Hello,

We build assembly cells for small electrical goods. The robots beside our conveyors take floor that the operators need, so we want a ceiling-mounted SCARA robot arm of our own, about 400 a year. It is a middle-priced product: cost matters, but it needn't be the cheapest.

It carries 4 kg, gripper included, at 550 mm reach, with 150 mm stroke. Parts lie anywhere in that circle, also straight below the mounting. We need 360°/s at the shoulder, 600°/s at the elbow, 1,000 mm/s in lift and 2,500°/s in roll, one full turn each way. It should return within ±0.03 mm.

It hangs under two steel bars, 20 mm wide and 156 mm apart between centres. Each has three M8 threads at 94 mm pitch, and a 6 mm dowel hole 52 mm from the first thread. Above the bars' underside there is 300 mm of room, cable bends included. The raised tool end may be 570 mm below it at most. Two people lift the robot, so 24 kg is the limit. Our grippers clamp on the last 25 mm of a 16 mm h7 shaft, with a flat 1 mm deep from 10 to 20 mm off its end.

Our cabinet drives four 200 V servo axes, 1,100 W in all, through a 16 mm power cable and a 9 mm signal cable. At the forearm we need 15 signal poles and air connections for 6 mm and 4 mm tube, with nothing loose outside the arm. The load must not sink when power fails, and after an emergency stop a fitter must be able to move the lift by hand. We also fix small sensors to the arms and shift them between jobs. The halls are dry; IP20 will do.

Our shop mills, turns, grinds, welds and works sheet. Regular suppliers do castings, forgings, extrusions, mouldings, coatings, drives and electronics.

Regards

The designer's answer:

**The hole in the middle of the circle**

The line that shapes this robot is the one about parts straight below the mounting. With arms of 325 and 225 mm and an elbow that turns 145°, the tool can't come closer to the centre than √(325² + 225² − 2 × 325 × 225 × cos 35°) = 191 mm. Even with a free elbow, 100 mm would remain. So I take two equal arms of 275 mm and put them on different levels, so that the forearm swings right under the upper arm. Shoulder and elbow each turn 200° both ways.

This costs height. The forearm's cover takes 122 mm, the turret over the raised shaft 83 mm, and I leave 15 mm of air: 220 mm between the arms, bridged by a column. From the bars down to the raised tool end I count 15 (plate) + 90 + 60 + 220 + 60 + 70 = 515 mm.

**Joints with a way through them**

Nothing may hang outside, so the leads must pass through both turning joints. A motor in line with its gear would block the axis. I use hollow strain wave reducers, which also avoid the backlash that ±0.03 mm can't bear, and set each motor to one side with a toothed belt. The reducers' crossed roller outputs carry the overhung arms, without a second bearing. Whether their ratings cover the tilting moment of weight, swing and a strike on the buffers has to be worked out before release.

At the shoulder I want full speed in 0.2 s at full stretch. The payload alone has 4 × 0.55² = 1.2 kg m²; with arms and drive I estimate 4 kg m², so 4 × 6.28 / 0.2 = 126 N m. A size 25 unit gives 137 N m at its peak. That is only 9% above an estimate, so the inertia is still to be calculated from the model; if it exceeds 4.36 kg m², the ramp must be longer. Its flexspline is held, so 80 to 1 becomes 81. A 400 W motor gives (1.27 × 32/30 − 0.5 for drag) × 81 × 0.92 = 64 N m continuously, against the unit's rated 63. At the elbow I estimate 0.8 kg m² and 42 N m. A size 20 unit, 51 to 1 in use, peaks at 56 N m and is rated for 25. The same 400 W motor drives it, because the sealed unit's drag takes an estimated 0.36 N m.

The elbow motor stands on the upper arm. On top of the beam it would reach 85 mm, more than its hood's 78 mm, so a milled seat sinks it 13 mm. The hood then passes 12 mm under the mounting plate, and 4 mm under the heads of the M8 screws.

**One shaft that lifts and rolls**

A screw beside a separate splined quill would need a bridge between them, more width and more mass at the worst radius. Instead, one hollow 16 mm shaft has a 16 mm lead ball track and straight spline tracks. The screw nut sits on top of the forearm, the spline nut below.

A 100 W motor drives the screw nut from 22 to 30 teeth. Its brake holds 0.32 × 30/22 × 2π / 0.016 = 171 N, against 43 N of shaft and payload. A 200 W motor drives the roll at 5.66 to 1. One belt stage from a 22-tooth pulley of 5 mm pitch would need about 125 teeth, a wheel 199 mm across in a beam 125 mm wide, so I use two stages and a countershaft.

Rolling also screws the shaft up or down, so the lift motor has to follow. At 1,000 mm/s and 2,500°/s together it turns at 5,114 + 568 = 5,682 rpm, under its 6,000.

For the same reason the lift's brake can't hold the load alone. Without power, the load tries to screw itself down with 43 × 0.016 / 2π = 0.11 N m. The roll motor's lip seal resists with an estimated 0.05 × 5.66 = 0.28 N m, but a seal's drag fades with wear. A brake in that motor would add up to 34 mm under the forearm's cover, so a small spring brake of 0.12 N m sits on the countershaft, on the same line as the lift's. It holds 0.12 × 54/22 = 0.29 N m at the shaft.

Both brakes act through belts. If the lift's breaks, the load falls: 43 N × 0.153 m = 6.6 J. A ring of rigid foam at each end takes this by crushing, at about 1.4 kN. The lower collar's clamp holds only 2.1 kN, so a circlip backs it, and the upper cap is screwed into the shaft.

**Two beams from one die**

At 400 robots, the arms use (407 + 376) mm × 400 = 313 m of profile a year. Castings would need two sets of tooling and still have to be machined at every seat. One 6063 extrusion, 125 × 60 mm, makes both arms, holds belts and leads inside, and has a T-slot for M4 nuts in each side for the sensors. Top and bottom walls are 7 mm and alone give 2 × 119 × 7 × 26.5² = 1.17 × 10⁶ mm⁴. Unpierced and at full stretch, the beams would sag 40 × 550³ / (3 × 69,000 × 1.17 × 10⁶) = 0.03 mm under the payload. The windows for the drives and the tilt of both joints' bearings add to that.

Shoulder housing, collar, column and the four pulleys on gears and nuts are round, so they are turned from 6061; the six flanged pulleys are bought. The motor plates are 5 mm steel, laser cut. Slots in them, in the elbow motor's seat and in the countershaft's housing give each belt 2 mm of travel either way. The forearm's cover has a round nose, a turret and inner bosses, which folded sheet can't give. I mould both covers in PC-ABS with 2.5 mm walls and 1.2° draft. At this volume their tools are the doubtful expense.

**Hanging between two bars**

The plate is milled 6061, 15 mm thick. Its box of 1.5 mm folded steel stands up between the bars: 118 mm plus two feet of 8.5 mm makes 135 mm in a gap of 136. It splits into a lid with every connection and a wall that lifts off without disturbing them.

With 13 kN in each M8 screw and friction of 0.15, the six screws, whose distances from their common centre add up to 0.645 m, hold about 1,250 N m against the shoulder's 137. The holes' centres lie only 7 mm from the plate's edge, so there is no room for washers. The heads press with 13,000 / 60 = about 215 MPa, and more if they are at the small end of their tolerance, on aluminium that yields near 275. That is too close for a robot overhead, so the screws are drawn to 9 kN only, with a torque wrench: 150 MPa, and friction still holds 870 N m.

**Leads that twist**

The leads are loose cores without jackets. They run down a fixed acetal pipe in each joint, 1.5 mm clear of the spinning pulley at the shoulder and 1 mm at the elbow. Ties grip them above and below, with 390 mm free at the shoulder and 436 mm at the elbow. Over 390 mm, 200° shears the insulation of a 1.55 mm core by 0.78 × 3.49 / 390 = 0.7 %. To save room in the pipes, both air lines run in 4 mm tube inside, also the one with 6 mm connections.

**Building and reaching it again**

The base is built first, then the shoulder housing and upper beam. Column, collar and elbow reducer are joined on the bench, where long screws drop in through the column's foot, and are hung as one. The forearm is also completed on the bench, with shaft and drives, before eight screws fix it to the column. Then come the leads and covers. The belts of shoulder and elbow encircle the leads, so plugs, air couplings and earth screws in the base and under the hood part them when a belt is changed. The backup cell for the encoders sits behind a small panel of its own.

**Against the brief**

- Reach and stroke: met by the layout, 2 × 275 = 550 mm and 150 mm. The full circle is met too.
- Payload: the lift motor pushes 140 N against 43, but 4 kg isn't shown until the reducers' bearings are worked out.
- Speeds: met by the motors. Within 6,000 rpm the motors allow 405°/s, 705°/s, 1,120 mm/s and 2,800°/s, though the last two not together in the direction where they add. The roll turns 360° each way. At the speeds asked, the reducers' inputs turn at 4,860 and 5,100 rpm, which their supplier has to confirm.
- ±0.03 mm: to be tested, once the errors of reducers, belts and shaft are added up.
- Height: met as drawn, 515 mm of 570 below the bars; to be checked again with the hard stops below. Above, box and glands take 201 mm and leave 99 mm, in which the 16 mm power cable can bend to an inner radius of 83 mm and no more; the buyer has to say whether his cable allows that.
- Mass: about 21 kg by estimate, which leaves 3 kg for the hard stops; to be weighed with them.
- Bars and gripper: met, with 26 mm of free shaft below the circlip for the grippers' 25.
- Cabinet: met, 400 + 400 + 100 + 200 = 1,100 W, and a gland for each cable.
- Forearm connections: met, but the 6 mm air line has only a 4 mm tube's flow. Whether that feeds the grippers is a question to the buyer; if not, the pipes must take a larger tube.
- No sinking: met. The lift's brake holds 171 N against 43, and the roll's 0.29 N m against 0.11.
- Moving the lift by hand: not shown yet. After a stop, a button on the forearm frees both brakes, but the stop also shorts the motors' windings, and the force needed against their drag must be calculated before release. The fitter has to hold the load while he presses it, or it sinks. It needs the cabinet's 24 V, so it does nothing with the mains off.
- Sensors: met by the T-slots; they slide along, but an end plate has to come off to add a plain nut.
- IP20: met; the closed covers leave no opening that a 12.5 mm ball enters.
- Cost: not costed; drives, moulds and shop hours have to be priced for 400 a year before release.

Shoulder and elbow have software limits only, and no brakes. A fault there could overtwist the leads, 200 V cores among them, so both joints need hard stops that still allow 400° of travel; the blow that they and the plate's M8 screws must bear has to be worked out. The model that follows doesn't have these stops, and they hold up its release. The leads' life, and what a strike on the buffers does to the reducers' bearings, the elbow's screws and the upper beam, are to be tested.

**A forearm that mustn't come down**

Rubber buffers would strike with an estimated 5.3 kN. Taken as a steady load, that is 1,460 N m at the elbow, 275 mm away, where the joint under the M3 screws begins to open at 820 or less. It could drop the forearm, so the buffers are foam, which crushes at 480 mm² × 3 MPa = 1,440 N, or 396 N m at the elbow. The 7.5 J of full speed take 7.5 / (1,440 − 420 of motor thrust) = 0.0074 m of their 14 mm.

A crushed ring has to be renewed after every strike, and for the upper one the forearm's cover comes off. Foam also hardens as it packs, so the true force is to be measured in the strike tests. Whether the shoulder, up to 550 mm away, bears its 792 N m is still to be checked before release.

design.py (build123d, millimetres) builds the pieces and their assembly, and ends with product, the parts list, where each made piece names the folder of its shop programs. Its other words: bodies: what moves as one, the first standing still; joins: how the copies of a body hold; joints: a tree, each at 0 in the pose drawn; stops: copies that meet at the end of a range; couples: gears, screws, belts and cables; cables: drawn only; order: each copy with the way it comes from, and how far; show: about six seconds of the product at work; stands: false if it is held, hung or bolted down; mounted: what a wall, door or bench holds; yearly: how many are made in a year; spec: the ratings, loads, sizes and flows of such a product; drives: what moves each axis; tools: tool points with their payload; unit: two parts of one bought reducer or screw. Part 1 of 4:

FILE: design.py
"""Ceiling-mounted four-axis SCARA robot: 4 kg payload, 550 mm reach, 150 mm stroke."""

import math
from functools import cache
from types import SimpleNamespace as Sizes

from build123d import *


# ---------------------------------------------------------------- axes
LINK = 275  # J1 to J2, and J2 to the shaft
STROKE = 150
OVERTRAVEL = 3  # past each end of the stroke, to the buffers
SWING = 200  # J1 and J2, each way
ROLL = 360  # J4, each way
J1_POSE, J2_POSE = -73, 82
TIP = 70  # of the raised shaft, under arm 2
ELBOW_GAP = 220  # between the two arms
SHOULDER_GAP = 90  # between arm 1 and the mounting plate

# ---------------------------------------------------------------- threads and fits
PITCH = {3: 0.5, 4: 0.7, 5: 0.8, 6: 1}
CLEAR = {3: 3.4, 4: 4.5, 5: 5.5, 8: 9}
PILOT_PLAY = 0.03  # off every spigot
LEAD_IN = 0.5
EDGE = 0.3  # chamfer on the milled edges that a hand or the harness meets
SEAT = 1  # depth of the pilots that centre the shoulder housing and the column on the beams
PANEL_PLAY = 0.5  # on the diameter of a cut hole that takes a fitting or a motor's pilot
DOWEL_D, DOWEL_L, DOWEL_TIGHT, DOWEL_FREE = 4, 10, 3.97, 4.1  # ISO 2338
CORD, CORD_GROOVE = 1.5, (2.1, 1.15)  # O-rings, and width and depth of their grooves

# ---------------------------------------------------------------- reducers (z = 0 on the mounting face)
# Hollow strain wave units of the hat type, with the catalogue's screw circles, bores and lengths
J1 = Sizes(size=25, ratio=80, cover_d=115, cover_h=7, d=110, ring_h=16, out_d=85, out_z=33, pilot=66, bore=29,
           shaft=38, top=20, length=55.5, pcd=102, start=0, out_pcd=77, in_pcd=33.5, m=4, tapped=False, seals=(70, 58))
J2 = Sizes(size=20, ratio=50, cover_d=90, cover_h=6, d=90, ring_h=17, out_d=70, out_z=35, pilot=54, bore=21,
           shaft=30, top=16, length=51.5, pcd=84, start=15, out_pcd=62, in_pcd=25.5, m=3, tapped=True, seals=(60, 46))
FLANGE_SCREWS, OUTPUT_SCREWS, PULLEY_SCREWS = 12, 16, 6
REDUCER_PILOT_H = 5
OUTPUT_COVER, REDUCER_SEAM = 6, 0.4  # lower cover of the output, and the seam that it leaves round the neck

# ---------------------------------------------------------------- servo motors (z = 0 on the flange)
FRAME_60 = dict(side=60, flange=7, pilot=50, pcd=70, holes=4, m=5, shaft=14, shaft_l=30)
FRAME_40 = dict(side=40, flange=5, pilot=30, pcd=46, holes=2, m=4, shaft=8, shaft_l=25)
J1_MOTOR = J2_MOTOR = Sizes(**FRAME_60, stator=65, brake=0)
J3_MOTOR = Sizes(**FRAME_40, stator=48, brake=34)
J4_MOTOR = Sizes(**FRAME_60, stator=48, brake=0)
ENCODER_H, FLAT = 20, 0.5
PLUG = (10, 14, 11)  # out from the motor, wide, high
MOTOR_PLATE_T, TENSION = 5, 2  # the plates slide this far each way to tension the belts
LARGE_PLATE = Sizes(motor=J1_MOTOR, size=(60, 91), corner=8, slots=(36, 78), m=5)
SMALL_PLATE = Sizes(motor=J3_MOTOR, size=(44, 68), corner=4, slots=(24, 54), m=4)
MOTOR_SEAT = Sizes(size=(60, 93), corner=4, slots=(36, 82), m=5, sunk=13, floor=8, outside=68, inside=61)  # sinks the J2 motor into arm 1

# ---------------------------------------------------------------- belts and pulleys
HTD_5M = Sizes(name="HTD 5M", pitch=5, land=0.57, back=1.1, groove=3.05, depth=2.16, tip=0.45)  # ISO 13050, H5M
GT_3M = Sizes(name="3GT", pitch=3, land=0.38, back=0.88, groove=1.8, depth=1.14, tip=0.25)  # ISO 13050, G3M
FLARE = 8  # of a groove's flanks
BELT_PLAY = 1  # on each side of a belt
RIM, HUB_L = 1, 6.5  # flanges and hubs of the bought pulleys
# Each belt's pull at its joint's peak, and what it bears. The 60 mm motors take 245 N across the shaft, the 40 mm one 78 N.
J1_BELT = Sizes(form=HTD_5M, width=9, teeth=54, driven=32, driver=30, z=25.5)  # 95 N of 162
J2_BELT = Sizes(form=HTD_5M, width=9, teeth=54, driven=30, driver=30, z=21.5)  # 70 N of 162
J3_BELT = Sizes(form=HTD_5M, width=9, teeth=50, driven=30, driver=22, z=42.5)  # 55 N of 162
J4_BELT = Sizes(form=HTD_5M, width=20, teeth=84, driven=54, driver=22, z=21)  # 216 N of 360
J4_MOTOR_BELT = Sizes(form=GT_3M, width=15, teeth=80, driven=60, driver=26, z=45)  # 140 N of 300

# ---------------------------------------------------------------- base (z = 0 under the plate, J1 at the origin)
PLATE_X, PLATE_W, PLATE_T, PLATE_CORNER = (-74, 146), 170, 15, 4
PLATE_THREADS = {3: 6, 4: 9, 5: 8.5}  # depths of the blind threads
# Six M8 cap screws, without washers, go up into two tapped steel bars, 20 wide and centred on the rows; the box stands between them.
# Each bar bears on a land 17 wide; lands and heads' seats are bare. At 9 kN a screw, friction holds 870 N m against the 137 of J1
CEILING_X, CEILING_Y = (-52, 42, 136), 78
CEILING_DOWEL, JACK_X, END_DOWEL_X = 6, -16, (-67, 139)
BOX_X, BOX_W, BOX_H = (-40, 113), 118, 164
SHEET, BEND_R, SEAM = 1.5, 1.5, 0.5
FOOT_END, FOOT_HOLE, RELIEF = 6, 5, 1.5  # outward feet: short of each corner, to their M4 screws
FOOT = 8.5  # as wide as the screws' heads reach, which leaves the plate's lands free
FOOT_X, FOOT_Y = (-27, 36.5, 100), 44
POSTS, POST_ACROSS, POST_THREAD, POST_STUD, POST_BORE = [(-31, -51), (102, -51)], 8, 10, 16, 6  # under the lid's front corners
LID_NOTCH = (3, 10)  # lets the wall's clinch nuts pass when the wall is lifted off
PANEL_Z, PANEL_SIZE, PANEL_SCREWS, WINDOW = 128, (108, 78), (99, 66), (84, 50)  # service panel on the +x wall
POWER_GLAND, SIGNAL_GLAND = (87, -14), (57, 20)
GLAND = Sizes(d=25, across=29, nut=27, h=37, body=18, bore=17)  # M25 x 1.5
LID_UNIONS, LID_SOCKET, LID_EARTH = [(-20, 0), (-20, 26)], (0, 0), (-32, 42)
RAIL_X, RAIL_W, RAIL_H, RAIL_SCREW_X = (-36, 105), 12, 30, 12
RAIL_FOOT_X = 90  # the rails' outer screws come from below, sunk into the plate
RAIL_Y = LARGE_PLATE.slots[1] / 2
RAIL_SINK, RAIL_THREADS = (9, 6), {4: 10, 5: 13}  # counterbore; depths of the threads
BOARD, BOARD_T, BOARD_HOLES, BOARD_Z, STANDOFF = (68, 54), 1.6, (60, 46), 108, 6
BRACKET_FOOT, BRACKET_SCREW = 13, 8  # of the board's and the cell's bracket, from the heel
JST_PH = Sizes(name="PH", pitch=2, ends=1.9, w=4.5, h=8, amps=2)
JST_XH = Sizes(name="XH", pitch=2.5, ends=2.4, w=5.75, h=9.8, amps=3)
# Poles, places on the board, series. Each use has its own number of poles, and the cell's plug is too large for any other header
SOCKETS = {"signal": (16, [(0, 13)], JST_PH), "encoder": (6, [(-9, 1), (9, 1), (-9, -9), (9, -9)], JST_PH),
           "small": (2, [(-12, -20)], JST_PH), "brake": (4, [(0, -20)], JST_PH), "cell": (3, [(12, -20)], JST_XH)}
CELL_D, CELL_L, HOLDER, HOLDER_SCREWS = 14.3, 50.3, (57, 17, 13), 66  # AA cell
BASE_EARTHS = [(74, 51), (60, 51)]  # the cabinet's earth has the first to itself
EARTH_PAD = Sizes(d=10, deep=0.3)  # spot face at each earth thread of plate and beams, masked from the powder
POINTER = Sizes(length=29, blade=8, foot=11, width=22, screws=14, hole=7.5, gap=0.5)
MARK = Sizes(d=1.5, deep=0.4, long=7)  # scribed zero lines

# ---------------------------------------------------------------- beams (z = 0 underneath, the inner joint at the origin)
BEAM_W, BEAM_H, BEAM_WALL = 125, 60, 7
# The extrusion comes this much thicker on top and underneath. Both faces are milled flat and parallel within 0.02,
# and the earth pads and the seats of reducer, shoulder, column and nuts are masked from the powder
BEAM_STOCK = 0.8
BEAM_BAND, BEAM_TOP, BEAM_CROWN, BEAM_CORNER = 25, 119, 0.5, 2.5  # flat band on each side; width at the corners
SLOT_MOUTH, SLOT_LIP, SLOT_W, SLOT_DEPTH = 6, 2, 9.5, 5.5  # T-slot for M4 nuts
SLOT_R = 0.5  # the die rounds the slot's lips and corners
BEAM_SIDE, SLOT_BACK, GUSSET = 5, 3, 7.5  # walls inside
PORTS, PORT_SLIT, PORT_THREAD = (109, 48), 1.7, 10  # screw channels for the end plates
ARM_1_X, ARM_2_X, END_PLATE_T = (-76, 331), (-55, 321), 3
RING_SCREWS, RING_START = 8, 22.5  # M5 into the shoulder housing and the column
SHOULDER = Sizes(d=110, neck=6, bore=86, web=8, hole=50, pcd=96, hatch=110, hand=60)
COLUMN = Sizes(d=90, neck=9, bore=70, spigot=71, spigot_h=2, skirt=14.5, collar=20, hole=40, pcd=80, hatch=96, hand=58)
COLLAR_SINK = (7.5, 4.5)
HATCH_T, HATCH_PLAY, ACCESS, CABLE_HOLE = 3, 0.8, 10.5, 40
HATCH_START = 45  # the tips of the hatches' screws stand well to the side of the harness
ELBOW_WINDOW, KEY_HOLE = (179, 309.5, 69), 7.5  # takes the J2 motor's seat and the guide pipe
J3_WINDOW, J4_WINDOW = (170, 237.5, 45), (80, 150, 58)  # under those motors and the tips of their screws
COUNTER_WINDOW, COUNTER_WINDOW_R, WINDOW_R = (68, 64), 24, 6
ARM_1_EARTHS, ARM_2_EARTH = [(173, 19), (162, 19)], (208, 40)
LAMP = Sizes(at=(-64, 19), d=18, h=13, thread=12, hole=12.5, inside=28)

# ---------------------------------------------------------------- harness guides
BRIDGE, BRIDGE_T = (44, 91), 3
PIPE_FLANGE, PIPE_FLANGE_H, PIPE_SPIGOT, PIPE_SCREWS, PIPE_END = 42, 7, 26, 34, -42
J1_PIPE = Sizes(d=25, bore=22, top=PLATE_T + RAIL_H)  # 1.5 clear of its pulley
J2_PIPE = Sizes(d=18, bore=15.5, top=BEAM_H)  # 1 clear of its pulley
RISER_X, RISER_HOLE, RISER_SLEEVE_Z = (165, 65), 21, 50  # where the harness comes up out of arm 1 and arm 2, in a long sleeve
GRIP = Sizes(sleeve=20, bores=(16.5, 13.5), sleeve_h=12, reach=29, width=22, h=26, z=18, eye=6, eyes=11, screw=24.5, screws=11)
TIE_W, TIE_T = 3.6, 1.2
SADDLE = Sizes(size=(11, 16, 8), seat=6, floor=2.5, sink=6.4, tunnel=(4.2, 1.4), roof=5.6)  # holds the floor sleeve clear of each beam
FLOOR_BORE, TRUNK_BEND = 17.6, 25  # of the sleeve in which the harness lies along each beam's floor
# In-line plug pairs, at which the harness is parted to change a belt or to take off the user panel.
# Each voltage has its own shell, key and number of poles: 200 V power, 30 V user, 24 V brake, 5 V signal
INLINE = {"power": (8, 8, 27), "user": (11, 10, 27), "brake": (9, 6, 22), "signal": (7, 7, 24), "air": (9, 9, 31)}

# ---------------------------------------------------------------- covers (z = 0 on the beam)
WALL, DRAFT, RIM_BLEND, COVER_HOLE = 2.5, 1.2, 1.2, 5
INSIDE_R = 1  # in the corners inside
GATE_W, GATE_LAP = 8, 2.5  # each cover is gated into the underside of its rim
GATE_POCKET = Sizes(w=5, inset=2, deep=0.8)  # in the beam under that rim; it takes the gate's stub, which stands up to 0.5 proud
HOOD = Sizes(x=(148, 314), w=100, h=78, edge=8, rim=4.5, rim_h=3, rear=5.5, inset=3.5, scallop=7, lip=2)
COVER = Sizes(rear=50, w=102, nose=41, waist=10, blend=15, h=122, deck=102, slope=(177, 195), crease=6, edge=3.5,
              rim=3, rim_h=6, ear=6.5, ear_y=47, ear_blend=2, inset=3.5, scallop=7)
TURRET = Sizes(d=(54, 50), h=83, edge=3.5, root=2.5)
USER_X, USER_PANEL, USER_T, USER_SCREWS, USER_WINDOW = 111, (78, 64), 2, (68, 54), (68, 44)
USER_UNIONS, USER_SOCKET, BRAKE_BUTTON = [(18, -13), (18, 13)], (-11, 13), (-11, -13)  # the large union is the first
LARGE_UNION, SMALL_UNION = Sizes(tube=6, d=12.5, h=10), Sizes(tube=4, d=9.5, h=9)
USER_EARTH = (-27, 0)  # flush-headed stud
BOSS_D, BOSS_H, INSERT_D, INSERT_L = 8, 7, 4, 4
BULKHEAD = 12  # thread of the air unions, the button and the lamp
# D-sub DA-15 to IEC 60807-3, with its standard cut-out, and jack posts of 4-40 UNC for the plug's lock screws
DSUB = Sizes(flange=(39, 12.5), shell=(25, 8), cutout=(28.8, 11.4), screws=33.3, hole=3.1, pitch=2.74, rear=(27.5, 10.7, 10))
JACK = Sizes(d=2.845, pitch=0.635, across=4.75, h=5.5, thread=4, stud=6.4, nut=1.6)

# ---------------------------------------------------------------- shaft and its nuts (heights as on arm 2)
SHAFT_D, SHAFT_BORE, SHAFT_Z, SHAFT_LEAD = 16, 11, (-TIP, 239), 16  # tool end 16 h7
TOOL_FLAT, TRACK_R, TRACK_DEEP, TRACKS = (10, 20, 1), 1.25, 0.6, 3  # flat: from the tip, to, deep
STOP_D, STOP_H, STOP_SLIT, STOP_SCREW_X, STOP_SINK = 35, 12, 1.5, 12, (8, 4)
# Shaft, payload and drive carry 7.5 J at full speed, and 6.6 J after a fall through the stroke.
# A buffer of rigid foam (3 MPa, 480 mm2) crushes at 1.4 kN. With the motor's 420 N still pushing, full speed crushes it by 7.4 mm;
# the cap then still stands 2 under the turret's roof
BUFFER_D, BUFFER_BORE, BUFFER_T = 30, 17, 14
# The cap's M12 x 1 thread is drawn up to 8 kN on the shaft's end, and its neck yields at 20 kN
STOP_CAP = Sizes(d=32, t=3, thread=12, pitch=1, length=12, neck=(10.5, 2), key=6)
# A DIN 471 circlip 16 under the collar places it, and bears 7.4 kN on the collar's square edge; its groove in the hardened shaft
# bears 8.5 kN (3.3 in soft steel), and the collar's clamp adds 2.1 kN
SHAFT_CLIP = Sizes(groove=(15.2, 1.1), t=1, back=2.2, lug=3.7, lug_w=3.4, gap=3.3, hole=1.7, edge=0.2)
NUT = Sizes(d=48, flange=64, flange_h=6, pcd=56, screws=6, pilot=20)
SPLINE_NUT = Sizes(flange_z=0, body=13, ends=(-13.5, 22), d=36, pcd=29, m=4)
SCREW_NUT = Sizes(flange_z=67, body=17, ends=(80, 48), d=32, pcd=26, m=3)
NOSE = Sizes(r=36, flat=29, h=19, edge=8, lobe=44, lobe_w=36, boss=44, boss_h=27, boss_edge=1, mouth=37, flange=42, flange_h=5, front=35,
             tail=75, corner=6, screw_r=37, scallop=10, mark=3, mark_deep=0.8)
COUNTER = Sizes(d=10.01, collar=14, flange=(36, 88), flange_h=6, corner=5, boss=40, h=40, lip=6, lip_d=22.5,
                slots=(16, 76), spread=14, groove=(27.2, 1.3))  # J4 countershaft and its housing
BEARING = Sizes(bore=10, d=26, w=8, ring=15.1)  # ball bearing 6000
# Spring brake on the countershaft, z = 0 on the bearing housing; disc: diameter, from, to; hub: diameter, length
ROLL_BRAKE = Sizes(d=28, h=26, flange=(40, 4), pcd=34, screws=3, thread=7, spigot=2, disc=(23, 4, 7), hub=(15, 14))


# ---------------------------------------------------------------- sizes that follow
def pitch_radius(form, teeth):
    return teeth * form.pitch / (2 * math.pi)


def centres(belt):
    """Distance between a belt's pulleys."""
    r1, r2 = pitch_radius(belt.form, belt.driven), pitch_radius(belt.form, belt.driver)
    length = belt.teeth * belt.form.pitch
    c = length / 2
    for _ in range(20):
        a = math.asin((r1 - r2) / c)
        c = (length - r1 * (math.pi + 2 * a) - r2 * (math.pi - 2 * a)) / (2 * math.cos(a))
    return round(c, 2)


def pulley_face(belt):
    return belt.width + 2 * BELT_PLAY


def pulley_end(belt):
    """From a belt's middle to a bought pulley's plain end."""
    return pulley_face(belt) / 2 + RIM


def ring(d, n, start=0, x=0):
    """n points on a circle."""
    turns = [math.radians(start + 360 * k / n) for k in range(n)]
    return [(x + d / 2 * math.cos(a), d / 2 * math.sin(a)) for a in turns]


def corners(size, x=0, y=0):
    return [(x + i * size[0] / 2, y + j * size[1] / 2) for i, j in ((-1, -1), (1, -1), (1, 1), (-1, 1))]


def pair(x, y):
    return [(x, -y), (x, y)]


J1_MOTOR_X = centres(J1_BELT)
J2_MOTOR_X = LINK - centres(J2_BELT)
J3_MOTOR_X = LINK - centres(J3_BELT)
COUNTER_X = LINK - centres(J4_BELT)
J4_MOTOR_X = COUNTER_X - centres(J4_MOTOR_BELT)
BOX_TOP, RAIL_TOP = PLATE_T + BOX_H, PLATE_T + RAIL_H
CEILING_BOLTS = [p for x in CEILING_X for p in pair(x, CEILING_Y)]
CEILING_DOWELS = [*pair(0, CEILING_Y), *[(x, 0) for x in END_DOWEL_X]]
FRONT_FEET = [(x, -BOX_W / 2 - FOOT_HOLE) for x in FOOT_X]
BACK_FEET = [(x, -y) for x, y in FRONT_FEET]
SIDE_FEET = pair(BOX_X[0] - FOOT_HOLE, FOOT_Y) + pair(BOX_X[1] + FOOT_HOLE, FOOT_Y)
RAIL_BOLTS, RAIL_FEET = pair(RAIL_SCREW_X, RAIL_Y), pair(RAIL_FOOT_X, RAIL_Y)
BRACKET_X = (RAIL_X[0], RAIL_X[1] - BRACKET_FOOT)  # heels of the board's and the cell's bracket
RAIL_M5 = [(J1_MOTOR_X + side * LARGE_PLATE.slots[0] / 2, 0) for side in (-1, 1)]
RAIL_M4 = [(0, 0), *[(x + BRACKET_SCREW, 0) for x in BRACKET_X]]
J1_POINTER_X, J2_POINTER_X = J1.cover_d / 2 + POINTER.gap, LINK + J2.cover_d / 2 + POINTER.gap
J1_POINTER_SCREWS = pair(J1_POINTER_X + POINTER.hole, POINTER.screws / 2)
J2_POINTER_SCREWS = pair(J2_POINTER_X + POINTER.hole, POINTER.screws / 2)
GRIP_SCREWS = pair(-GRIP.screw, GRIP.screws / 2)
TRUNK_Z = BEAM_WALL + SADDLE.seat + GRIP.sleeve / 2


def hatch_screws(joint):
    return ring(joint.pcd, 4, HATCH_START)


def saddle_screw(joint):
    """Under the dowel's hole, through which the driver reaches it."""
    return ring(joint.pcd, 1)


def grip_screws(x):
    """The threads for a grip whose foot points to -y."""
    return [(x - v, u) for u, v in GRIP_SCREWS]


BRIDGE_GRIP_SCREWS = grip_screws(0)
HOOD_SCREWS = pair(HOOD.x[0] + HOOD.inset, HOOD.w / 2 - HOOD.inset) + pair(HOOD.x[1] - HOOD.inset, HOOD.w / 2 - HOOD.inset)
COVER_REAR_SCREWS = pair(COVER.rear + COVER.inset, COVER.w / 2 - COVER.inset)
COVER_SCREWS = COVER_REAR_SCREWS + pair(LINK, COVER.ear_y)
HOOD_GATE, COVER_GATE = (sum(HOOD.x) / 2, -HOOD.w / 2 - HOOD.rim), (COVER.slope[1], -COVER.w / 2 - COVER.rim)  # on the rims' edges
NOSE_SCREWS = [ring(2 * NOSE.screw_r, 8)[k] for k in (2, 3, 5, 6)]
NOSE_TAIL_SCREW = [((-NOSE.lobe - NOSE.tail) / 2, 0)]
NUT_SCREWS = ring(NUT.pcd, NUT.screws, 30)
SHOULDER_H = SHOULDER_GAP - J1.cover_h - J1.ring_h - SHOULDER.neck + SEAT
SHOULDER_RECESS = J1.out_z - J1.cover_h - J1.ring_h - SHOULDER.neck
COLUMN_H = ELBOW_GAP - J2.cover_h - J2.ring_h - COLUMN.neck - COLUMN.collar + SEAT
COLLAR_RECESS = J2.out_z - J2.cover_h - J2.ring_h - COLUMN.neck
SEAT_H = SCREW_NUT.flange_z - BEAM_H
BEARING_Z = (BEAM_H + COUNTER.lip, BEAM_H + COUNTER.lip + BEARING.w + COUNTER.spread)
BIG_PULLEY_TOP = J4_MOTOR_BELT.z + pulley_end(J4_MOTOR_BELT) + HUB_L
COUNTER_Z = (J4_BELT.z - pulley_end(J4_BELT), BEARING_Z[1] + BEARING.w - 0.5)
COUNTER_FLATS = [J4_BELT.z, BIG_PULLEY_TOP - HUB_L / 2]
COUNTER_FLAT_W = 6
BUFFER_Z = (SPLINE_NUT.ends[0] - OVERTRAVEL - BUFFER_T, SCREW_NUT.ends[0] + STROKE + OVERTRAVEL)
STOP_Z = BUFFER_Z[0] - STOP_H
CAP_HUB, CAP_TAPPED = BUFFER_Z[1] + BUFFER_T - SHAFT_Z[1], STOP_CAP.length + 3


def made_pulley(belt, seat_z, way=1, hub_d=0, skirt=0, recess=0, **sizes):
    """A pulley that the shop makes: z = 0 on the face that is bolted on; its teeth begin at z = hub. way is -1 if it hangs under its seat."""
    face = pulley_face(belt)
    return Sizes(teeth=belt.driven, face=face, hub=way * (belt.z - seat_z) - face / 2, hub_d=hub_d, skirt=skirt, recess=recess, **sizes)


J1_PULLEY = made_pulley(J1_BELT, J1.top, hub_d=42, skirt=5, seat=J1.shaft, bore=J1.bore - 1, pcd=J1.in_pcd, m=3)
J2_PULLEY = made_pulley(J2_BELT, J2.top, hub_d=36, skirt=5, seat=J2.shaft, bore=J2.bore - 1, pcd=J2.in_pcd, m=3)
J3_PULLEY = made_pulley(J3_BELT, SCREW_NUT.ends[1], way=-1, bore=NUT.pilot, pcd=SCREW_NUT.pcd, m=SCREW_NUT.m)
J4_PULLEY = made_pulley(J4_BELT, SPLINE_NUT.ends[1], skirt=12, seat=68, recess=4, recess_d=68,  # a rim on a web, low over the nut's bolts
                        bore=NUT.pilot, pcd=SPLINE_NUT.pcd, m=SPLINE_NUT.m)

# Frames of the links.
BASE = Pos(0, 0, TIP + 2 * BEAM_H + ELBOW_GAP + SHOULDER_GAP)
ARM_1 = BASE * Pos(0, 0, -SHOULDER_GAP - BEAM_H) * Rot(0, 0, 180 + J1_POSE)
ELBOW = ARM_1 * Pos(LINK, 0, 0)
ARM_2 = ELBOW * Pos(0, 0, -ELBOW_GAP - BEAM_H) * Rot(0, 0, J2_POSE)
QUILL = ARM_2 * Pos(LINK, 0, 0)
FLIP = Rot(180, 0, 0)
UP = (Align.CENTER, Align.CENTER, Align.MIN)


# ================================================================ features that many pieces share
def holes(points, d, z0, z1):
    with Locations(*[(x, y, min(z0, z1)) for x, y in points]):
        Cylinder(d / 2, abs(z1 - z0), align=UP, mode=Mode.SUBTRACT)


def tap_drill(m):
    return round(m - PITCH[m], 1)


def drill_depth(m, depth):
    return depth + 3 * PITCH[m]


def blind_threads(points, m, z, depth):
    """Tapped holes from the face at z; depth is negative where they run down."""
    holes(points, m, z, z + depth)
    holes(points, tap_drill(m), z, z + math.copysign(drill_depth(m, abs(depth)), depth))


def broken_edges(points, d, z):
    """Chamfers the mouths of holes in the face at z."""
    mouth = revolve(section([(0, -EDGE), (d / 2, -EDGE), (d / 2 + EDGE, 0), (d / 2, EDGE), (0, EDGE)]), Axis.Z, mode=Mode.PRIVATE)
    with Locations(*[(x, y, z) for x, y in points]):
        add(mouth, mode=Mode.SUBTRACT)


def earth_pads(points, z):
    holes(points, EARTH_PAD.d, z - EARTH_PAD.deep, z)


def window(x, size, radius, z0, z1, y=0):
    with BuildSketch(Plane.XY.offset(z0)) as opening:
        with Locations((x, y)):
            RectangleRounded(*size, radius)
    extrude(opening.sketch, z1 - z0, mode=Mode.SUBTRACT)


def chamfered(points):
    """An outline whose corners (r, z, c) are broken by c."""
    out = []
    for k, (r, z, *c) in enumerate(points):
        if not c:
            out.append((r, z))
            continue
        for other in (points[k - 1], points[(k + 1) % len(points)]):
            share = c[0] / math.hypot(other[0] - r, other[1] - z)
            out.append((r + share * (other[0] - r), z + share * (other[1] - z)))
    return out


def section(points):
    """The half section (r, z) of a round piece."""
    with BuildSketch(Plane.XZ) as half:
        Polygon(*chamfered(points), align=None)
    return half.sketch


def tube_profile(d, bore, h, c=LEAD_IN):
    return [(bore / 2, 0, c), (d / 2, 0, c), (d / 2, h, c), (bore / 2, h, c)]


def hexagon(across, z0, z1):
    """A hexagon with turned corners."""
    with BuildPart() as prism:
        revolve(section([(0, z0), (0.58 * across, z0, 0.06 * across), (0.58 * across, z1, 0.06 * across), (0, z1)]), Axis.Z)
        with BuildSketch(Plane.XY.offset(z0)):
            RegularPolygon(across / 2, 6, major_radius=False)
        extrude(amount=z1 - z0, mode=Mode.INTERSECT)
    return prism.part


def angle_section(plane, leg, upright):
    """A right-angled bend in sheet: its heel at the origin, one leg along +x, the other along +y."""
    with BuildSketch(plane) as bent:
        Polygon((0, 0), (leg, 0), (leg, SHEET), (SHEET, SHEET), (SHEET, upright), (0, upright), align=None)
        fillet(bent.vertices().sort_by_distance((0, 0, 0))[0], BEND_R + SHEET)
        fillet(bent.vertices().sort_by_distance((SHEET, SHEET, 0))[0], BEND_R)
    return bent.sketch


# ================================================================ base
def plate_outline():
    with BuildSketch() as outline:
        with Locations((sum(PLATE_X) / 2, 0)):
            Rectangle(PLATE_X[1] - PLATE_X[0], PLATE_W)
        chamfer(outline.vertices(), PLATE_CORNER)
    return outline.sketch


@cache
def make_mounting_plate():
    with BuildPart() as plate:
        extrude(plate_outline(), PLATE_T)
        chamfer(plate.edges().filter_by(Plane.XY), EDGE)
        revolve(section([(0, 0), (J1.pilot / 2 + LEAD_IN, 0), (J1.pilot / 2, LEAD_IN), (J1.pilot / 2, PLATE_T), (0, PLATE_T)]),
                Axis.Z, mode=Mode.SUBTRACT)  # H7 pilot of the reducer
        holes(CEILING_BOLTS, CLEAR[8], 0, PLATE_T)
        holes(CEILING_DOWELS, CEILING_DOWEL, 0, PLATE_T)
        for z in (0, PLATE_T):
            broken_edges(CEILING_BOLTS, CLEAR[8], z)
            broken_edges(CEILING_DOWELS, CEILING_DOWEL, z)
        broken_edges([(0, 0)], J1.pilot, PLATE_T)
        holes(pair(JACK_X, CEILING_Y), 6, 0, PLATE_T)  # M6 for the transport frame
        holes(ring(J1.pcd, FLANGE_SCREWS), J1.m, 0, PLATE_T)
        holes(RAIL_FEET, CLEAR[5], 0, PLATE_T)
        holes(RAIL_FEET, RAIL_SINK[0], 0, RAIL_SINK[1])
        broken_edges(RAIL_FEET, RAIL_SINK[0], 0)
        blind_threads(J1_POINTER_SCREWS, 3, 0, PLATE_THREADS[3])
        blind_threads(RAIL_BOLTS + POSTS, 5, PLATE_T, -PLATE_THREADS[5])
        blind_threads(FRONT_FEET + BACK_FEET + SIDE_FEET + BASE_EARTHS, 4, PLATE_T, -PLATE_THREADS[4])
        earth_pads(BASE_EARTHS, PLATE_T)
    return plate.part


def box_foot(x, y, heading, length):
    """An outward foot of the base box, under the middle (x, y) of a wall's outer face."""
    out = Vector(1, 0, 0).rotate(Axis.Z, heading)
    plane = Plane(Vector(x, y, PLATE_T) - out * SHEET, x_dir=out, z_dir=out.cross(Vector(0, 0, 1)))
    return extrude(angle_section(plane, FOOT + SHEET, BEND_R + SHEET + RELIEF), length / 2, both=True, mode=Mode.PRIVATE)


BOX_MID, BOX_L = sum(BOX_X) / 2, BOX_X[1] - BOX_X[0]
SERVICE_FACE = Plane((BOX_X[1], 0, PANEL_Z), x_dir=(0, 1, 0), z_dir=(1, 0, 0))
CLINCH_HOLE, STANDOFF_D = 5.4, 4.2  # self-clinching M4 nuts and M3 standoffs


@cache
def make_box_wall():
    """Front and both sides of the base box, folded from one blank; it lifts off and leaves every lead in place."""
    with BuildPart() as wall:
        with BuildSketch(Plane.XY.offset(PLATE_T)):
            with Locations((BOX_MID, BOX_W / 2)):
                RectangleRounded(BOX_L, 2 * BOX_W, BEND_R + SHEET)
                RectangleRounded(BOX_L - 2 * SHEET, 2 * BOX_W - 2 * SHEET, BEND_R, mode=Mode.SUBTRACT)
            with Locations((BOX_MID, 0)):
                Rectangle(BOX_L, BOX_W, mode=Mode.INTERSECT)
        extrude(amount=BOX_H)
        for x, y, heading, span in ((BOX_MID, -BOX_W / 2, -90, BOX_L), (BOX_X[0], 0, 180, BOX_W), (BOX_X[1], 0, 0, BOX_W)):
            with Locations(Location((x, y, PLATE_T), heading)):
                Box(4 * SHEET, span - 2 * FOOT_END + 2 * RELIEF, BEND_R + SHEET + RELIEF, align=UP, mode=Mode.SUBTRACT)
            add(box_foot(x, y, heading, span - 2 * FOOT_END))
        holes(FRONT_FEET + SIDE_FEET, CLEAR[4], PLATE_T, PLATE_T + SHEET)
        with BuildSketch(SERVICE_FACE):
            RectangleRounded(*WINDOW, WINDOW_R)
            with Locations(*corners(PANEL_SCREWS)):
                Circle(CLINCH_HOLE / 2)
        extrude(amount=-SHEET, mode=Mode.SUBTRACT)
    return wall.part


def socket_cutout(x, y, turn):
    """The jack posts' holes open into it."""
    with BuildSketch() as cut:
        with Locations(Location((x, y), turn)):
            RectangleRounded(*DSUB.cutout, 1)
            SlotCenterToCenter(DSUB.screws, DSUB.hole)
    return cut.sketch


@cache
def lid_openings():
    with BuildSketch() as cut:
        with Locations(POWER_GLAND, SIGNAL_GLAND):
            Circle((GLAND.d + PANEL_PLAY) / 2)
        with Locations(*LID_UNIONS):
            Circle((BULKHEAD + PANEL_PLAY) / 2)
        with Locations(LID_EARTH):
            Circle(CLEAR[4] / 2)
        with Locations(*POSTS):
            Circle(POST_BORE / 2)
        with Locations(*pair(BOX_X[1] - SHEET - SEAM, PANEL_SCREWS[0] / 2)):
            RectangleRounded(2 * LID_NOTCH[0], LID_NOTCH[1], 1)
        add(socket_cutout(*LID_SOCKET, 90))
    return cut.sketch


LID_L, LID_DEPTH = BOX_L - 2 * (SHEET + SEAM), BOX_W - SHEET - SEAM


@cache
def make_box_lid():
    """Top and back of the base box, with all its connections; it stands on its foot and two posts."""
    with BuildPart() as lid:
        heel = Plane((BOX_MID, BOX_W / 2, BOX_TOP), x_dir=(0, -1, 0), z_dir=(1, 0, 0))
        extrude(angle_section(heel, LID_DEPTH, BOX_H), LID_L / 2, both=True)
        fillet(lid.edges().filter_by(Axis.Z).group_by(Axis.Y)[0], BEND_R)
        with Locations((BOX_MID, BOX_W / 2, PLATE_T)):
            Box(BOX_L - 2 * FOOT_END + 2 * RELIEF, 4 * SHEET, BEND_R + SHEET + RELIEF, align=UP, mode=Mode.SUBTRACT)
        add(box_foot(BOX_MID, BOX_W / 2, 90, BOX_L - 2 * FOOT_END))
        holes(BACK_FEET, CLEAR[4], PLATE_T, PLATE_T + SHEET)
        extrude(Pos(0, 0, BOX_TOP - SHEET) * lid_openings(), SHEET, mode=Mode.SUBTRACT)
    return lid.part


POST_H = BOX_H - SHEET


@cache
def make_lid_post():
    """Hexagon bar, tapped at both ends"""
    with BuildPart() as post:
        with BuildSketch():
            RegularPolygon(POST_ACROSS / 2, 6, major_radius=False)
        extrude(amount=POST_H)
        blind_threads([(0, 0)], 5, 0, POST_THREAD)
        blind_threads([(0, 0)], 5, POST_H, -POST_THREAD)
    return post.part


@cache
def make_service_panel():
    with BuildPart() as panel:
        with BuildSketch():
            RectangleRounded(*PANEL_SIZE, 3)
        extrude(amount=SHEET)
        holes(corners(PANEL_SCREWS), CLEAR[4], 0, SHEET)
    return panel.part


@cache
def make_motor_rail():
    """Carries the J1 motor, the pipe bridge, the board and the cell over the belt"""
    with BuildPart() as rail:
        with Locations((sum(RAIL_X) / 2, 0)):
            Box(RAIL_X[1] - RAIL_X[0], RAIL_W, RAIL_H, align=UP)
        holes([(RAIL_SCREW_X, 0)], CLEAR[5], 0, RAIL_H)
        holes([(RAIL_SCREW_X, 0)], RAIL_SINK[0], RAIL_H - RAIL_SINK[1], RAIL_H)
        blind_threads([(RAIL_FOOT_X, 0)], 5, 0, RAIL_THREADS[5])
        blind_threads(RAIL_M5, 5, RAIL_H, -RAIL_THREADS[5])
        blind_threads(RAIL_M4, 4, RAIL_H, -RAIL_THREADS[4])
    return rail.part


def motor_screws(motor):
    return ring(motor.pcd, motor.holes, 45)


def motor_plate(s):
    with BuildPart() as plate:
        with BuildSketch():
            RectangleRounded(*s.size, s.corner)
            Circle((s.motor.pilot + PANEL_PLAY) / 2, mode=Mode.SUBTRACT)
            with Locations(*corners(s.slots)):
                SlotCenterToCenter(2 * TENSION, CLEAR[s.m], mode=Mode.SUBTRACT)
        extrude(amount=MOTOR_PLATE_T)
        holes(motor_screws(s.motor), s.motor.m, 0, MOTOR_PLATE_T)
    return plate.part


@cache
def make_large_motor_plate():
    return motor_plate(LARGE_PLATE)


@cache
def make_small_motor_plate():
    return motor_plate(SMALL_PLATE)


def seat_section():
    """A trough with an ear on each side; z = 0 under the ears."""
    s = MOTOR_SEAT
    half = [(s.inside / 2, -s.sunk), (s.inside / 2, MOTOR_PLATE_T), (s.size[1] / 2, MOTOR_PLATE_T), (s.size[1] / 2, 0), (s.outside / 2, 0),
            (s.outside / 2, -s.sunk - s.floor)]
    with BuildSketch(Plane.YZ) as trough:
        Polygon(*half, *[(-y, z) for y, z in half[::-1]], align=None)
    return trough.sketch


@cache
def make_motor_seat():
    """Holds the J2 motor low enough for the hood, and slides to tension its belt"""
    s = MOTOR_SEAT
    with BuildPart() as seat:
        extrude(seat_section(), s.size[0] / 2, both=True)
        fillet([e for e in seat.edges().filter_by(Axis.Z) if abs(e.center().Y) > s.outside / 2 + 1], s.corner)
        with BuildSketch():
            with Locations(*corners(s.slots)):
                SlotCenterToCenter(2 * TENSION, CLEAR[s.m])
        extrude(amount=MOTOR_PLATE_T, mode=Mode.SUBTRACT)
        holes([(0, 0)], J2_MOTOR.pilot + PANEL_PLAY, -s.sunk - s.floor, -s.sunk)
        holes(motor_screws(J2_MOTOR), J2_MOTOR.m, -s.sunk - s.floor, -s.sunk)
    return seat.part


def rail_bracket(top, points, d):
    """An angle across both rails, with holes in its upright; heights are the base's."""
    with BuildPart() as bracket:
        extrude(angle_section(Plane.XZ, BRACKET_FOOT, top - RAIL_TOP), RAIL_Y + RAIL_W / 2, both=True)
        holes(pair(BRACKET_SCREW, RAIL_Y), CLEAR[4], 0, SHEET)
        with BuildSketch(Plane.YZ):
            with Locations(*[(y, z - RAIL_TOP) for y, z in points]):
                Circle(d / 2)
        extrude(amount=SHEET, mode=Mode.SUBTRACT)
    return bracket.part


@cache
def make_board_bracket():
    return rail_bracket(BOARD_Z + BOARD[1] / 2 + 2, corners(BOARD_HOLES, 0, BOARD_Z), STANDOFF_D)


@cache
def make_cell_bracket():
    """Holds the cell behind the wall's window, so that panel and wall come off with the cell plugged in"""
    return rail_bracket(PANEL_Z + HOLDER[1] / 2, [(y, PANEL_Z) for y in (-HOLDER_SCREWS / 2, HOLDER_SCREWS / 2)], CLEAR[3])


@cache
def make_encoder_board():
    """Fans the signal cable out to the encoders, the brake and the lamp, and feeds the encoders from the cell"""
    with BuildPart() as board:
        Box(*BOARD, BOARD_T, align=UP)
        holes(corners(BOARD_HOLES), 3.2, 0, BOARD_T)
    return board.part


POINTER_TIP, POINTER_SHOULDER = 1.5, 8


@cache
def make_zero_pointer():
    """Hangs beside a joint; at zero its tip stands over the scribed line."""
    p = POINTER
    with BuildPart() as pointer:
        extrude(angle_section(Plane.XZ, p.foot, p.length), p.width / 2, both=True)
        with BuildSketch(Plane.YZ):
            half = [(p.width / 2, 0), (p.width / 2, POINTER_SHOULDER), (p.blade / 2, POINTER_SHOULDER),
                    (p.blade / 2, p.length - p.blade), (POINTER_TIP / 2, p.length)]
            Polygon(*half, *[(-y, z) for y, z in half[::-1]], align=None)
        extrude(amount=p.foot, mode=Mode.INTERSECT)
        holes(pair(p.hole, p.screws / 2), CLEAR[3], 0, SHEET)
    return pointer.part


# ================================================================ harness guides
@cache
def make_pipe_bridge():
    with BuildPart() as bridge:
        with BuildSketch():
            RectangleRounded(*BRIDGE, 10)
            Circle(PIPE_SPIGOT / 2 + 0.1, mode=Mode.SUBTRACT)
        extrude(amount=BRIDGE_T)
        holes(pair(0, RAIL_Y), CLEAR[4], 0, BRIDGE_T)
        holes(ring(PIPE_SCREWS, 2), CLEAR[3], 0, BRIDGE_T)
        holes(BRIDGE_GRIP_SCREWS, 3, 0, BRIDGE_T)
    return bridge.part


def pipe_profile(s):
    end = PIPE_END - s.top
    return [(s.bore / 2, end, 0.4), (s.d / 2, end, 0.4), (s.d / 2, -PIPE_FLANGE_H), (PIPE_FLANGE / 2, -PIPE_FLANGE_H, LEAD_IN),
            (PIPE_FLANGE / 2, 0, LEAD_IN), (PIPE_SPIGOT / 2 - 0.1, 0), (PIPE_SPIGOT / 2 - 0.1, BRIDGE_T, 0.3), (s.bore / 2, BRIDGE_T, 0.8)]


def guide_pipe(s):
    """Keeps the harness off the reducer's spinning bore."""
    with BuildPart() as pipe:
        revolve(section(pipe_profile(s)), Axis.Z)
        holes(ring(PIPE_SCREWS, 2), 3, -PIPE_FLANGE_H, 0)
    return pipe.part


@cache
def make_j1_guide_pipe():
    return guide_pipe(J1_PIPE)


@cache
def make_j2_guide_pipe():
    return guide_pipe(J2_PIPE)


GRIP_HEEL = GRIP.sleeve / 2
GRIP_CORNER = 4


@cache
def make_grip_bracket():
    """The harness runs up the z axis, tied to the upright through its two eyes."""
    with BuildPart() as bracket:
        heel = Plane((-GRIP_HEEL, 0, 0), x_dir=(-1, 0, 0), z_dir=(0, 1, 0))
        extrude(angle_section(heel, GRIP.reach - GRIP_HEEL, GRIP.h), GRIP.width / 2, both=True)
        fillet(bracket.edges().filter_by(Axis.Z).group_by(Axis.X)[0], GRIP_CORNER)
        fillet(bracket.edges().filter_by(Axis.X).group_by(Axis.Z)[-1], GRIP_CORNER)
        holes(GRIP_SCREWS, CLEAR[3], 0, SHEET)
        with BuildSketch(Plane.YZ.offset(-GRIP_HEEL)):
            with Locations((-GRIP.eyes / 2, GRIP.z), (GRIP.eyes / 2, GRIP.z)):
                Circle(GRIP.eye / 2)
        extrude(amount=-SHEET, mode=Mode.SUBTRACT)
    return bracket.part


# ================================================================ pulleys
def tip_radius(form, teeth):
    return round(pitch_radius(form, teeth) - form.land, 2)


def tooth_sector(form, teeth):
    """One pitch of a timing pulley, about +x: a round-bottomed groove with flared flanks, between two rounded tips."""
    tip, r = tip_radius(form, teeth), form.groove / 2
    side, root = Vector(2 * tip, 0).rotate(Axis.Z, 180 / teeth), Vector(0, r).rotate(Axis.Z, FLARE)
    mouth = root + Vector(form.depth, 0).rotate(Axis.Z, FLARE)
    with BuildSketch() as sector:
        Polygon((0, 0), (side.X, -side.Y), (side.X, side.Y), align=None)
        Circle(tip, mode=Mode.INTERSECT)
        with Locations((tip - form.depth + r, 0)):
            Circle(r, mode=Mode.SUBTRACT)
            Polygon((root.X, -root.Y), (mouth.X, -mouth.Y), (mouth.X, mouth.Y), (root.X, root.Y), align=None, mode=Mode.SUBTRACT)
        fillet(sector.vertices().sort_by_distance((tip, 0, 0)).filter_by(lambda v: math.hypot(v.X, v.Y) > tip - 0.01)[:2], form.tip)
    return sector.sketch


def toothed_outline(form, teeth):
    rim = tooth_sector(form, teeth).edges().sort_by(SortBy.LENGTH)[:-2]
    with BuildSketch() as outline:
        make_face([edge.rotate(Axis.Z, 360 * k / teeth) for k in range(teeth) for edge in rim])
    return outline.sketch


def pulley_profile(s):
    top, r = s.hub + s.face, tip_radius(HTD_5M, s.teeth)
    skirt = [(s.seat / 2, 0), (s.seat / 2, -s.skirt, LEAD_IN)] if s.skirt else []
    hub = [(s.hub_d / 2, -s.skirt, 0.3), (s.hub_d / 2, s.hub)] if s.hub_d else []
    recess = [(s.recess_d / 2, top, 0.3), (s.recess_d / 2, top - s.recess)] if s.recess else []
    return [(s.bore / 2, 0, LEAD_IN), *skirt, *hub, (r, s.hub, 0.3), (r, top, 0.3), *recess, (s.bore / 2, top - s.recess, 0.3)]


def face_pulley(s):
    """An HTD 5M pulley that is centred on a pilot and bolted to the end of a hollow shaft or nut. The motor's pulley has the flanges."""
    teeth = toothed_outline(HTD_5M, s.teeth)
    with BuildSketch(Plane.XY.offset(s.hub)) as grooves:
        Circle(tip_radius(HTD_5M, s.teeth) + 1)
        add(teeth, mode=Mode.SUBTRACT)
    with BuildPart() as pulley:
        revolve(section(pulley_profile(s)), Axis.Z)
        extrude(grooves.sketch, s.face, mode=Mode.SUBTRACT)
        holes(ring(s.pcd, PULLEY_SCREWS), CLEAR[s.m], 0, s.hub + s.face)
    return pulley.part


@cache
def make_j1_input_pulley():
    return face_pulley(J1_PULLEY)


@cache
def make_j2_input_pulley():
    return face_pulley(J2_PULLEY)


@cache
def make_screw_nut_pulley():
    return face_pulley(J3_PULLEY)


@cache
def make_spline_nut_pulley():
    return face_pulley(J4_PULLEY)


# ================================================================ shoulder and elbow
RING_THREAD, DOWEL_DEPTH = 12, 6


def mark_centre(d):
    return d / 2 + MARK.d / 2 - MARK.deep


def shoulder_profile():
    s, r, floor = SHOULDER, (SHOULDER.d - PILOT_PLAY) / 2, SHOULDER_H - SHOULDER_RECESS
    return [(s.bore / 2, 0, LEAD_IN), (r, 0, LEAD_IN), (r, SHOULDER_H, LEAD_IN), (J1.out_d / 2, SHOULDER_H, LEAD_IN),
            (J1.out_d / 2, floor), (s.hole / 2, floor, LEAD_IN), (s.hole / 2, floor - s.web, LEAD_IN), (s.bore / 2, floor - s.web)]


@cache
def make_shoulder_housing():
    """Hangs on the J1 output and carries arm 1."""
    floor = SHOULDER_H - SHOULDER_RECESS
    with BuildPart() as housing:
        revolve(section(shoulder_profile()), Axis.Z)
        holes(ring(J1.out_pcd, OUTPUT_SCREWS), CLEAR[J1.m], floor - SHOULDER.web, floor)
        blind_threads(ring(SHOULDER.pcd, RING_SCREWS, RING_START), 5, 0, RING_THREAD)
        holes(ring(SHOULDER.pcd, 1), DOWEL_TIGHT, 0, DOWEL_DEPTH)
        holes([(-mark_centre(SHOULDER.d), 0)], MARK.d, SHOULDER_H - MARK.long, SHOULDER_H)
    return housing.part


def collar_profile():
    c, spigot = COLUMN, (COLUMN.spigot - PILOT_PLAY) / 2
    floor = c.collar - COLLAR_RECESS
    skirt = c.bore / 2 - 0.6
    return [(c.hole / 2, -c.skirt, LEAD_IN), (skirt, -c.skirt, LEAD_IN), (skirt, -c.spigot_h), (spigot, -c.spigot_h, LEAD_IN), (spigot, 0),
            (c.d / 2, 0, LEAD_IN), (c.d / 2, c.collar, 0.3), (J2.out_d / 2, c.collar, 0.3), (J2.out_d / 2, floor), (c.hole / 2, floor, LEAD_IN)]


@cache
def make_elbow_collar():
    """Joins the J2 output to the column; its skirt brings the screws within a driver's reach of the column's foot."""
    c, screws = COLUMN, ring(COLUMN.pcd, RING_SCREWS, RING_START)
    with BuildPart() as collar:
        revolve(section(collar_profile()), Axis.Z)
        holes(ring(J2.out_pcd, OUTPUT_SCREWS), CLEAR[J2.m], -c.skirt, c.collar)
        holes(screws, CLEAR[4], 0, c.collar)
        holes(screws, COLLAR_SINK[0], c.collar - COLLAR_SINK[1], c.collar)
        holes([(mark_centre(c.d), 0)], MARK.d, c.collar - MARK.long, c.collar)
    return collar.part


def column_profile():
    c, r = COLUMN, (COLUMN.d - PILOT_PLAY) / 2
    seat = COLUMN_H - c.spigot_h - 2
    return [(c.bore / 2, 0, LEAD_IN), (r, 0, LEAD_IN), (r, COLUMN_H, LEAD_IN), (c.spigot / 2, COLUMN_H, 0.6),
            (c.spigot / 2, seat), (c.bore / 2, seat - 0.5)]


@cache
def make_column():
    screws = ring(COLUMN.pcd, RING_SCREWS, RING_START)
    with BuildPart() as column:
        revolve(section(column_profile()), Axis.Z)
        blind_threads(screws, 4, COLUMN_H, -RING_THREAD)
        blind_threads(screws, 5, 0, RING_THREAD)
        holes(ring(COLUMN.pcd, 1), DOWEL_TIGHT, 0, DOWEL_DEPTH)
    return column.part


# ================================================================ arms
@cache
def beam_outline():
    """The outside of both beams and their end plates, about its middle."""
    w, h, band, top = BEAM_W / 2, BEAM_H / 2, BEAM_BAND / 2, BEAM_TOP / 2
    with BuildSketch() as outline:
        with BuildLine():
            for side in (1, -1):
                Line((side * w, -band), (side * w, band))
                Line((-top, side * h), (top, side * h))
                for way in (1, -1):
                    ThreePointArc((side * w, way * band), (side * ((w + top) / 2 + BEAM_CROWN), way * (band + h) / 2), (side * top, way * h))
        make_face()
        fillet([v for v in outline.vertices() if abs(v.Y) > h - 1], BEAM_CORNER)
    return outline.sketch


@cache
def beam_section():
    """The extrusion, once it is faced: a T-slot in each side, a screw channel in each corner."""
    w, h = BEAM_W / 2 - BEAM_SIDE, BEAM_H / 2 - BEAM_WALL
    back = BEAM_W / 2 - SLOT_DEPTH - SLOT_BACK
    quarter = [(back, SLOT_W / 2 + 2), (w, SLOT_W / 2 + 2 + w - back), (w, h - GUSSET), (w - GUSSET, h)]
    half = [(y, -z) for y, z in quarter[::-1]] + quarter
    with BuildSketch() as room:
        Polygon(*half, *[(-y, -z) for y, z in half], align=None)
        fillet(room.vertices(), 2)
    with BuildSketch() as profile:
        add(beam_outline())
        add(room.sketch, mode=Mode.SUBTRACT)
        with GridLocations(BEAM_W, 0, 2, 1):
            Rectangle(2 * SLOT_DEPTH, SLOT_MOUTH, mode=Mode.SUBTRACT)
        with GridLocations(BEAM_W - SLOT_DEPTH - SLOT_LIP, 0, 2, 1):
            RectangleRounded(SLOT_DEPTH - SLOT_LIP, SLOT_W, SLOT_R, mode=Mode.SUBTRACT)
        fillet([v for v in profile.vertices() if abs(abs(v.Y) - SLOT_MOUTH / 2) < 0.01], SLOT_R)
        for (y, z), inward in zip(corners(PORTS), (45, 135, 225, 315)):
            with Locations(Location((y, z), inward)):
                Circle(tap_drill(4) / 2, mode=Mode.SUBTRACT)
                Rectangle(6, PORT_SLIT, align=(Align.MIN, Align.CENTER), mode=Mode.SUBTRACT)
    return profile.sketch

UNDER, OVER = (0, BEAM_WALL), (BEAM_H - BEAM_WALL, BEAM_H)  # heights of the lower and the upper wall


def across(x):
    return Plane((x, 0, BEAM_H / 2), x_dir=(0, 1, 0), z_dir=(1, 0, 0))


def pilot_bore(x, d, z0, z1):
    """An H7 bore that is entered from z0."""
    c = math.copysign(LEAD_IN, z1 - z0)
    half = section([(0, z0), (d / 2 + LEAD_IN, z0), (d / 2, z0 + c), (d / 2, z1), (0, z1)])
    revolve(Pos(x, 0) * half, Axis((x, 0, 0), (0, 0, 1)), mode=Mode.SUBTRACT)


def beam(ends, joint, riser_x, gate):
    """A length of the extrusion, with the seat of the joint that it hangs on, the hatch under that, the harness's way up,
    and the pocket under its cover's gate."""
    screws = ring(joint.pcd, RING_SCREWS, RING_START)
    with BuildPart() as arm:
        extrude(across(ends[0]) * beam_section(), ends[1] - ends[0], dir=(1, 0, 0))
        for x in ends:
            with Locations(across(x)):
                holes(corners(PORTS), 4, -PORT_THREAD, PORT_THREAD)
        holes([(0, 0)], joint.d, BEAM_H - SEAT, BEAM_H)
        holes([(0, 0)], CABLE_HOLE, *OVER)
        holes(screws, CLEAR[5], *OVER)
        holes(ring(joint.pcd, 1), DOWEL_FREE, *OVER)
        holes([(riser_x, 0)], RISER_HOLE, *OVER)
        holes(grip_screws(riser_x), 3, *OVER)
        holes([(0, 0)], joint.hatch, 0, HATCH_T)
        holes([(0, 0)], joint.hand, *UNDER)
        holes(screws, ACCESS, *UNDER)
        holes(hatch_screws(joint) + saddle_screw(joint), 3, *UNDER)
        broken_edges([(0, 0)], CABLE_HOLE, BEAM_H - SEAT)
        broken_edges([(riser_x, 0)], RISER_HOLE, BEAM_H)
        broken_edges([(0, 0)], joint.hatch, 0)
        broken_edges([(0, 0)], joint.hand, HATCH_T)
        with BuildSketch(Plane.XY.offset(BEAM_H)):
            with Locations((gate[0], gate[1] + GATE_POCKET.inset)):
                SlotCenterToCenter(GATE_W, GATE_POCKET.w)
        extrude(amount=-GATE_POCKET.deep, mode=Mode.SUBTRACT)
    return arm.part


def span(x0, x1, width):
    """Middle and size of a window."""
    return (x0 + x1) / 2, (x1 - x0, width)


J2_FLANGE_SCREWS = ring(J2.pcd, FLANGE_SCREWS, J2.start, LINK)
J2_KEY_HOLES = [(x, y) for x, y in J2_FLANGE_SCREWS if x > ELBOW_WINDOW[1] or abs(y) > ELBOW_WINDOW[2] / 2]  # the window reaches the other six
ARM_1_M5, ARM_2_M5 = corners(MOTOR_SEAT.slots, J2_MOTOR_X), corners(LARGE_PLATE.slots, J4_MOTOR_X)
ARM_1_M4 = [*HOOD_SCREWS, *pair(LINK, RAIL_Y), *ARM_1_EARTHS]
ARM_2_M4 = [*COVER_SCREWS, *corners(SMALL_PLATE.slots, J3_MOTOR_X), *corners(COUNTER.slots, COUNTER_X),
            *[(LINK + x, y) for x, y in NUT_SCREWS], ARM_2_EARTH]
ARM_2_UNDER_M4 = [(LINK + x, y) for x, y in NOSE_SCREWS + NOSE_TAIL_SCREW]


@cache
def make_arm_1_beam():
    with BuildPart() as arm:
        add(beam(ARM_1_X, SHOULDER, RISER_X[0], HOOD_GATE))
        window(*span(*ELBOW_WINDOW), WINDOW_R, *OVER)
        holes(J2_KEY_HOLES, KEY_HOLE, *OVER)
        holes(ARM_1_M5, 5, *OVER)
        holes(ARM_1_M4, 4, *OVER)
        earth_pads(ARM_1_EARTHS, BEAM_H)
        pilot_bore(LINK, J2.pilot, *UNDER)
        holes(J2_FLANGE_SCREWS, CLEAR[J2.m], *UNDER)
        holes(J2_POINTER_SCREWS, 3, *UNDER)
        holes([LAMP.at], LAMP.hole, *UNDER)
    return arm.part


@cache
def make_arm_2_beam():
    with BuildPart() as arm:
        add(beam(ARM_2_X, COLUMN, RISER_X[1], COVER_GATE))
        window(*span(*J3_WINDOW), WINDOW_R, *OVER)
        window(*span(*J4_WINDOW), WINDOW_R, *OVER)
        window(COUNTER_X, COUNTER_WINDOW, COUNTER_WINDOW_R, *OVER)
        holes(ARM_2_M5, 5, *OVER)
        holes(ARM_2_M4, 4, *OVER)
        earth_pads([ARM_2_EARTH], BEAM_H)
        pilot_bore(LINK, NUT.d, *OVER[::-1])
        pilot_bore(LINK, NUT.flange, *UNDER)
        holes(ARM_2_UNDER_M4, 4, *UNDER)
    return arm.part


@cache
def make_end_plate():
    with BuildPart() as plate:
        extrude(beam_outline(), END_PLATE_T, dir=(0, 0, 1))
        holes(corners(PORTS), CLEAR[4], 0, END_PLATE_T)
    return plate.part


COUNTERSINK = 6.8  # ISO 10642 M3


def hatch(joint):
    """Closes the key holes under a joint, flush with the beam"""
    with BuildPart() as disc:
        Cylinder((joint.hatch - HATCH_PLAY) / 2, HATCH_T, align=UP)
        with Locations(*[(x, y, HATCH_T) for x, y in hatch_screws(joint)]):
            CounterSinkHole(CLEAR[3] / 2, COUNTERSINK / 2, counter_sink_angle=90)
    return disc.part


@cache
def make_shoulder_hatch():
    return hatch(SHOULDER)


@cache
def make_elbow_hatch():
    return hatch(COLUMN)


# ================================================================ covers
def lean(height):
    return height * math.tan(math.radians(DRAFT))


def scallops(points, radius, z0, z1):
    """Drafted flutes in a cover's corners, down which the driver reaches the screws."""
    with BuildPart() as flutes:
        with Locations(*[(x, y, z0) for x, y in points]):
            Cone(radius + lean(z0), radius + lean(z1), z1 - z0, align=UP)
    return flutes.part


def blend_rim(skin, z):
    """Rounds the corner between a cover's rim and its wall."""
    rim = [f for f in skin.faces().filter_by(Plane.XY) if abs(f.center().Z - z) < 0.01][0]
    fillet(rim.inner_wires()[0].edges(), RIM_BLEND)


@cache
def hood_body(inset):
    """The hood over the J2 motor: its skin, or with an inset the room inside."""
    h = HOOD
    with BuildPart() as body:
        with BuildSketch():
            with Locations((sum(h.x) / 2, 0)):
                Rectangle(h.x[1] - h.x[0] - 2 * inset, h.w - 2 * inset)
        extrude(amount=h.h - inset, taper=DRAFT)
        fillet(body.edges().group_by(Axis.Z)[-1], h.edge - inset)
        add(scallops(HOOD_SCREWS, h.scallop + inset, -1, h.h + 1), mode=Mode.SUBTRACT)
        flutes = body.faces().filter_by(GeomType.CONE)
        fillet([e for f in flutes for e in f.edges() if e.center().Z > 1], INSIDE_R if inset else h.lip)
    return body.part


@cache
def hood_skin():
    h = HOOD
    x, size = span(h.x[0] - h.rim, h.x[1] + h.rear, h.w + 2 * h.rim)
    with BuildPart() as skin:
        with BuildSketch():
            with Locations((x, 0)):
                RectangleRounded(*size, h.scallop)
        extrude(amount=h.rim_h, taper=DRAFT)
        add(hood_body(0))
        blend_rim(skin, h.rim_h)
    return skin.part


def pins(points, d, z0, z1):
    """Cored holes, with their draft."""
    with BuildPart() as cores:
        with Locations(*[(x, y, z0) for x, y in points]):
            Cone(d / 2 + lean(z1 - z0), d / 2, z1 - z0, align=UP)
    return cores.part


@cache
def hood_room():
    with BuildPart() as room:
        add(hood_body(WALL))
        add(pins(HOOD_SCREWS, COVER_HOLE, 0, HOOD.rim_h))
    return room.part


@cache
def make_motor_hood():
    with BuildPart() as hood:
        add(hood_skin())
        add(hood_room(), mode=Mode.SUBTRACT)
    return hood.part
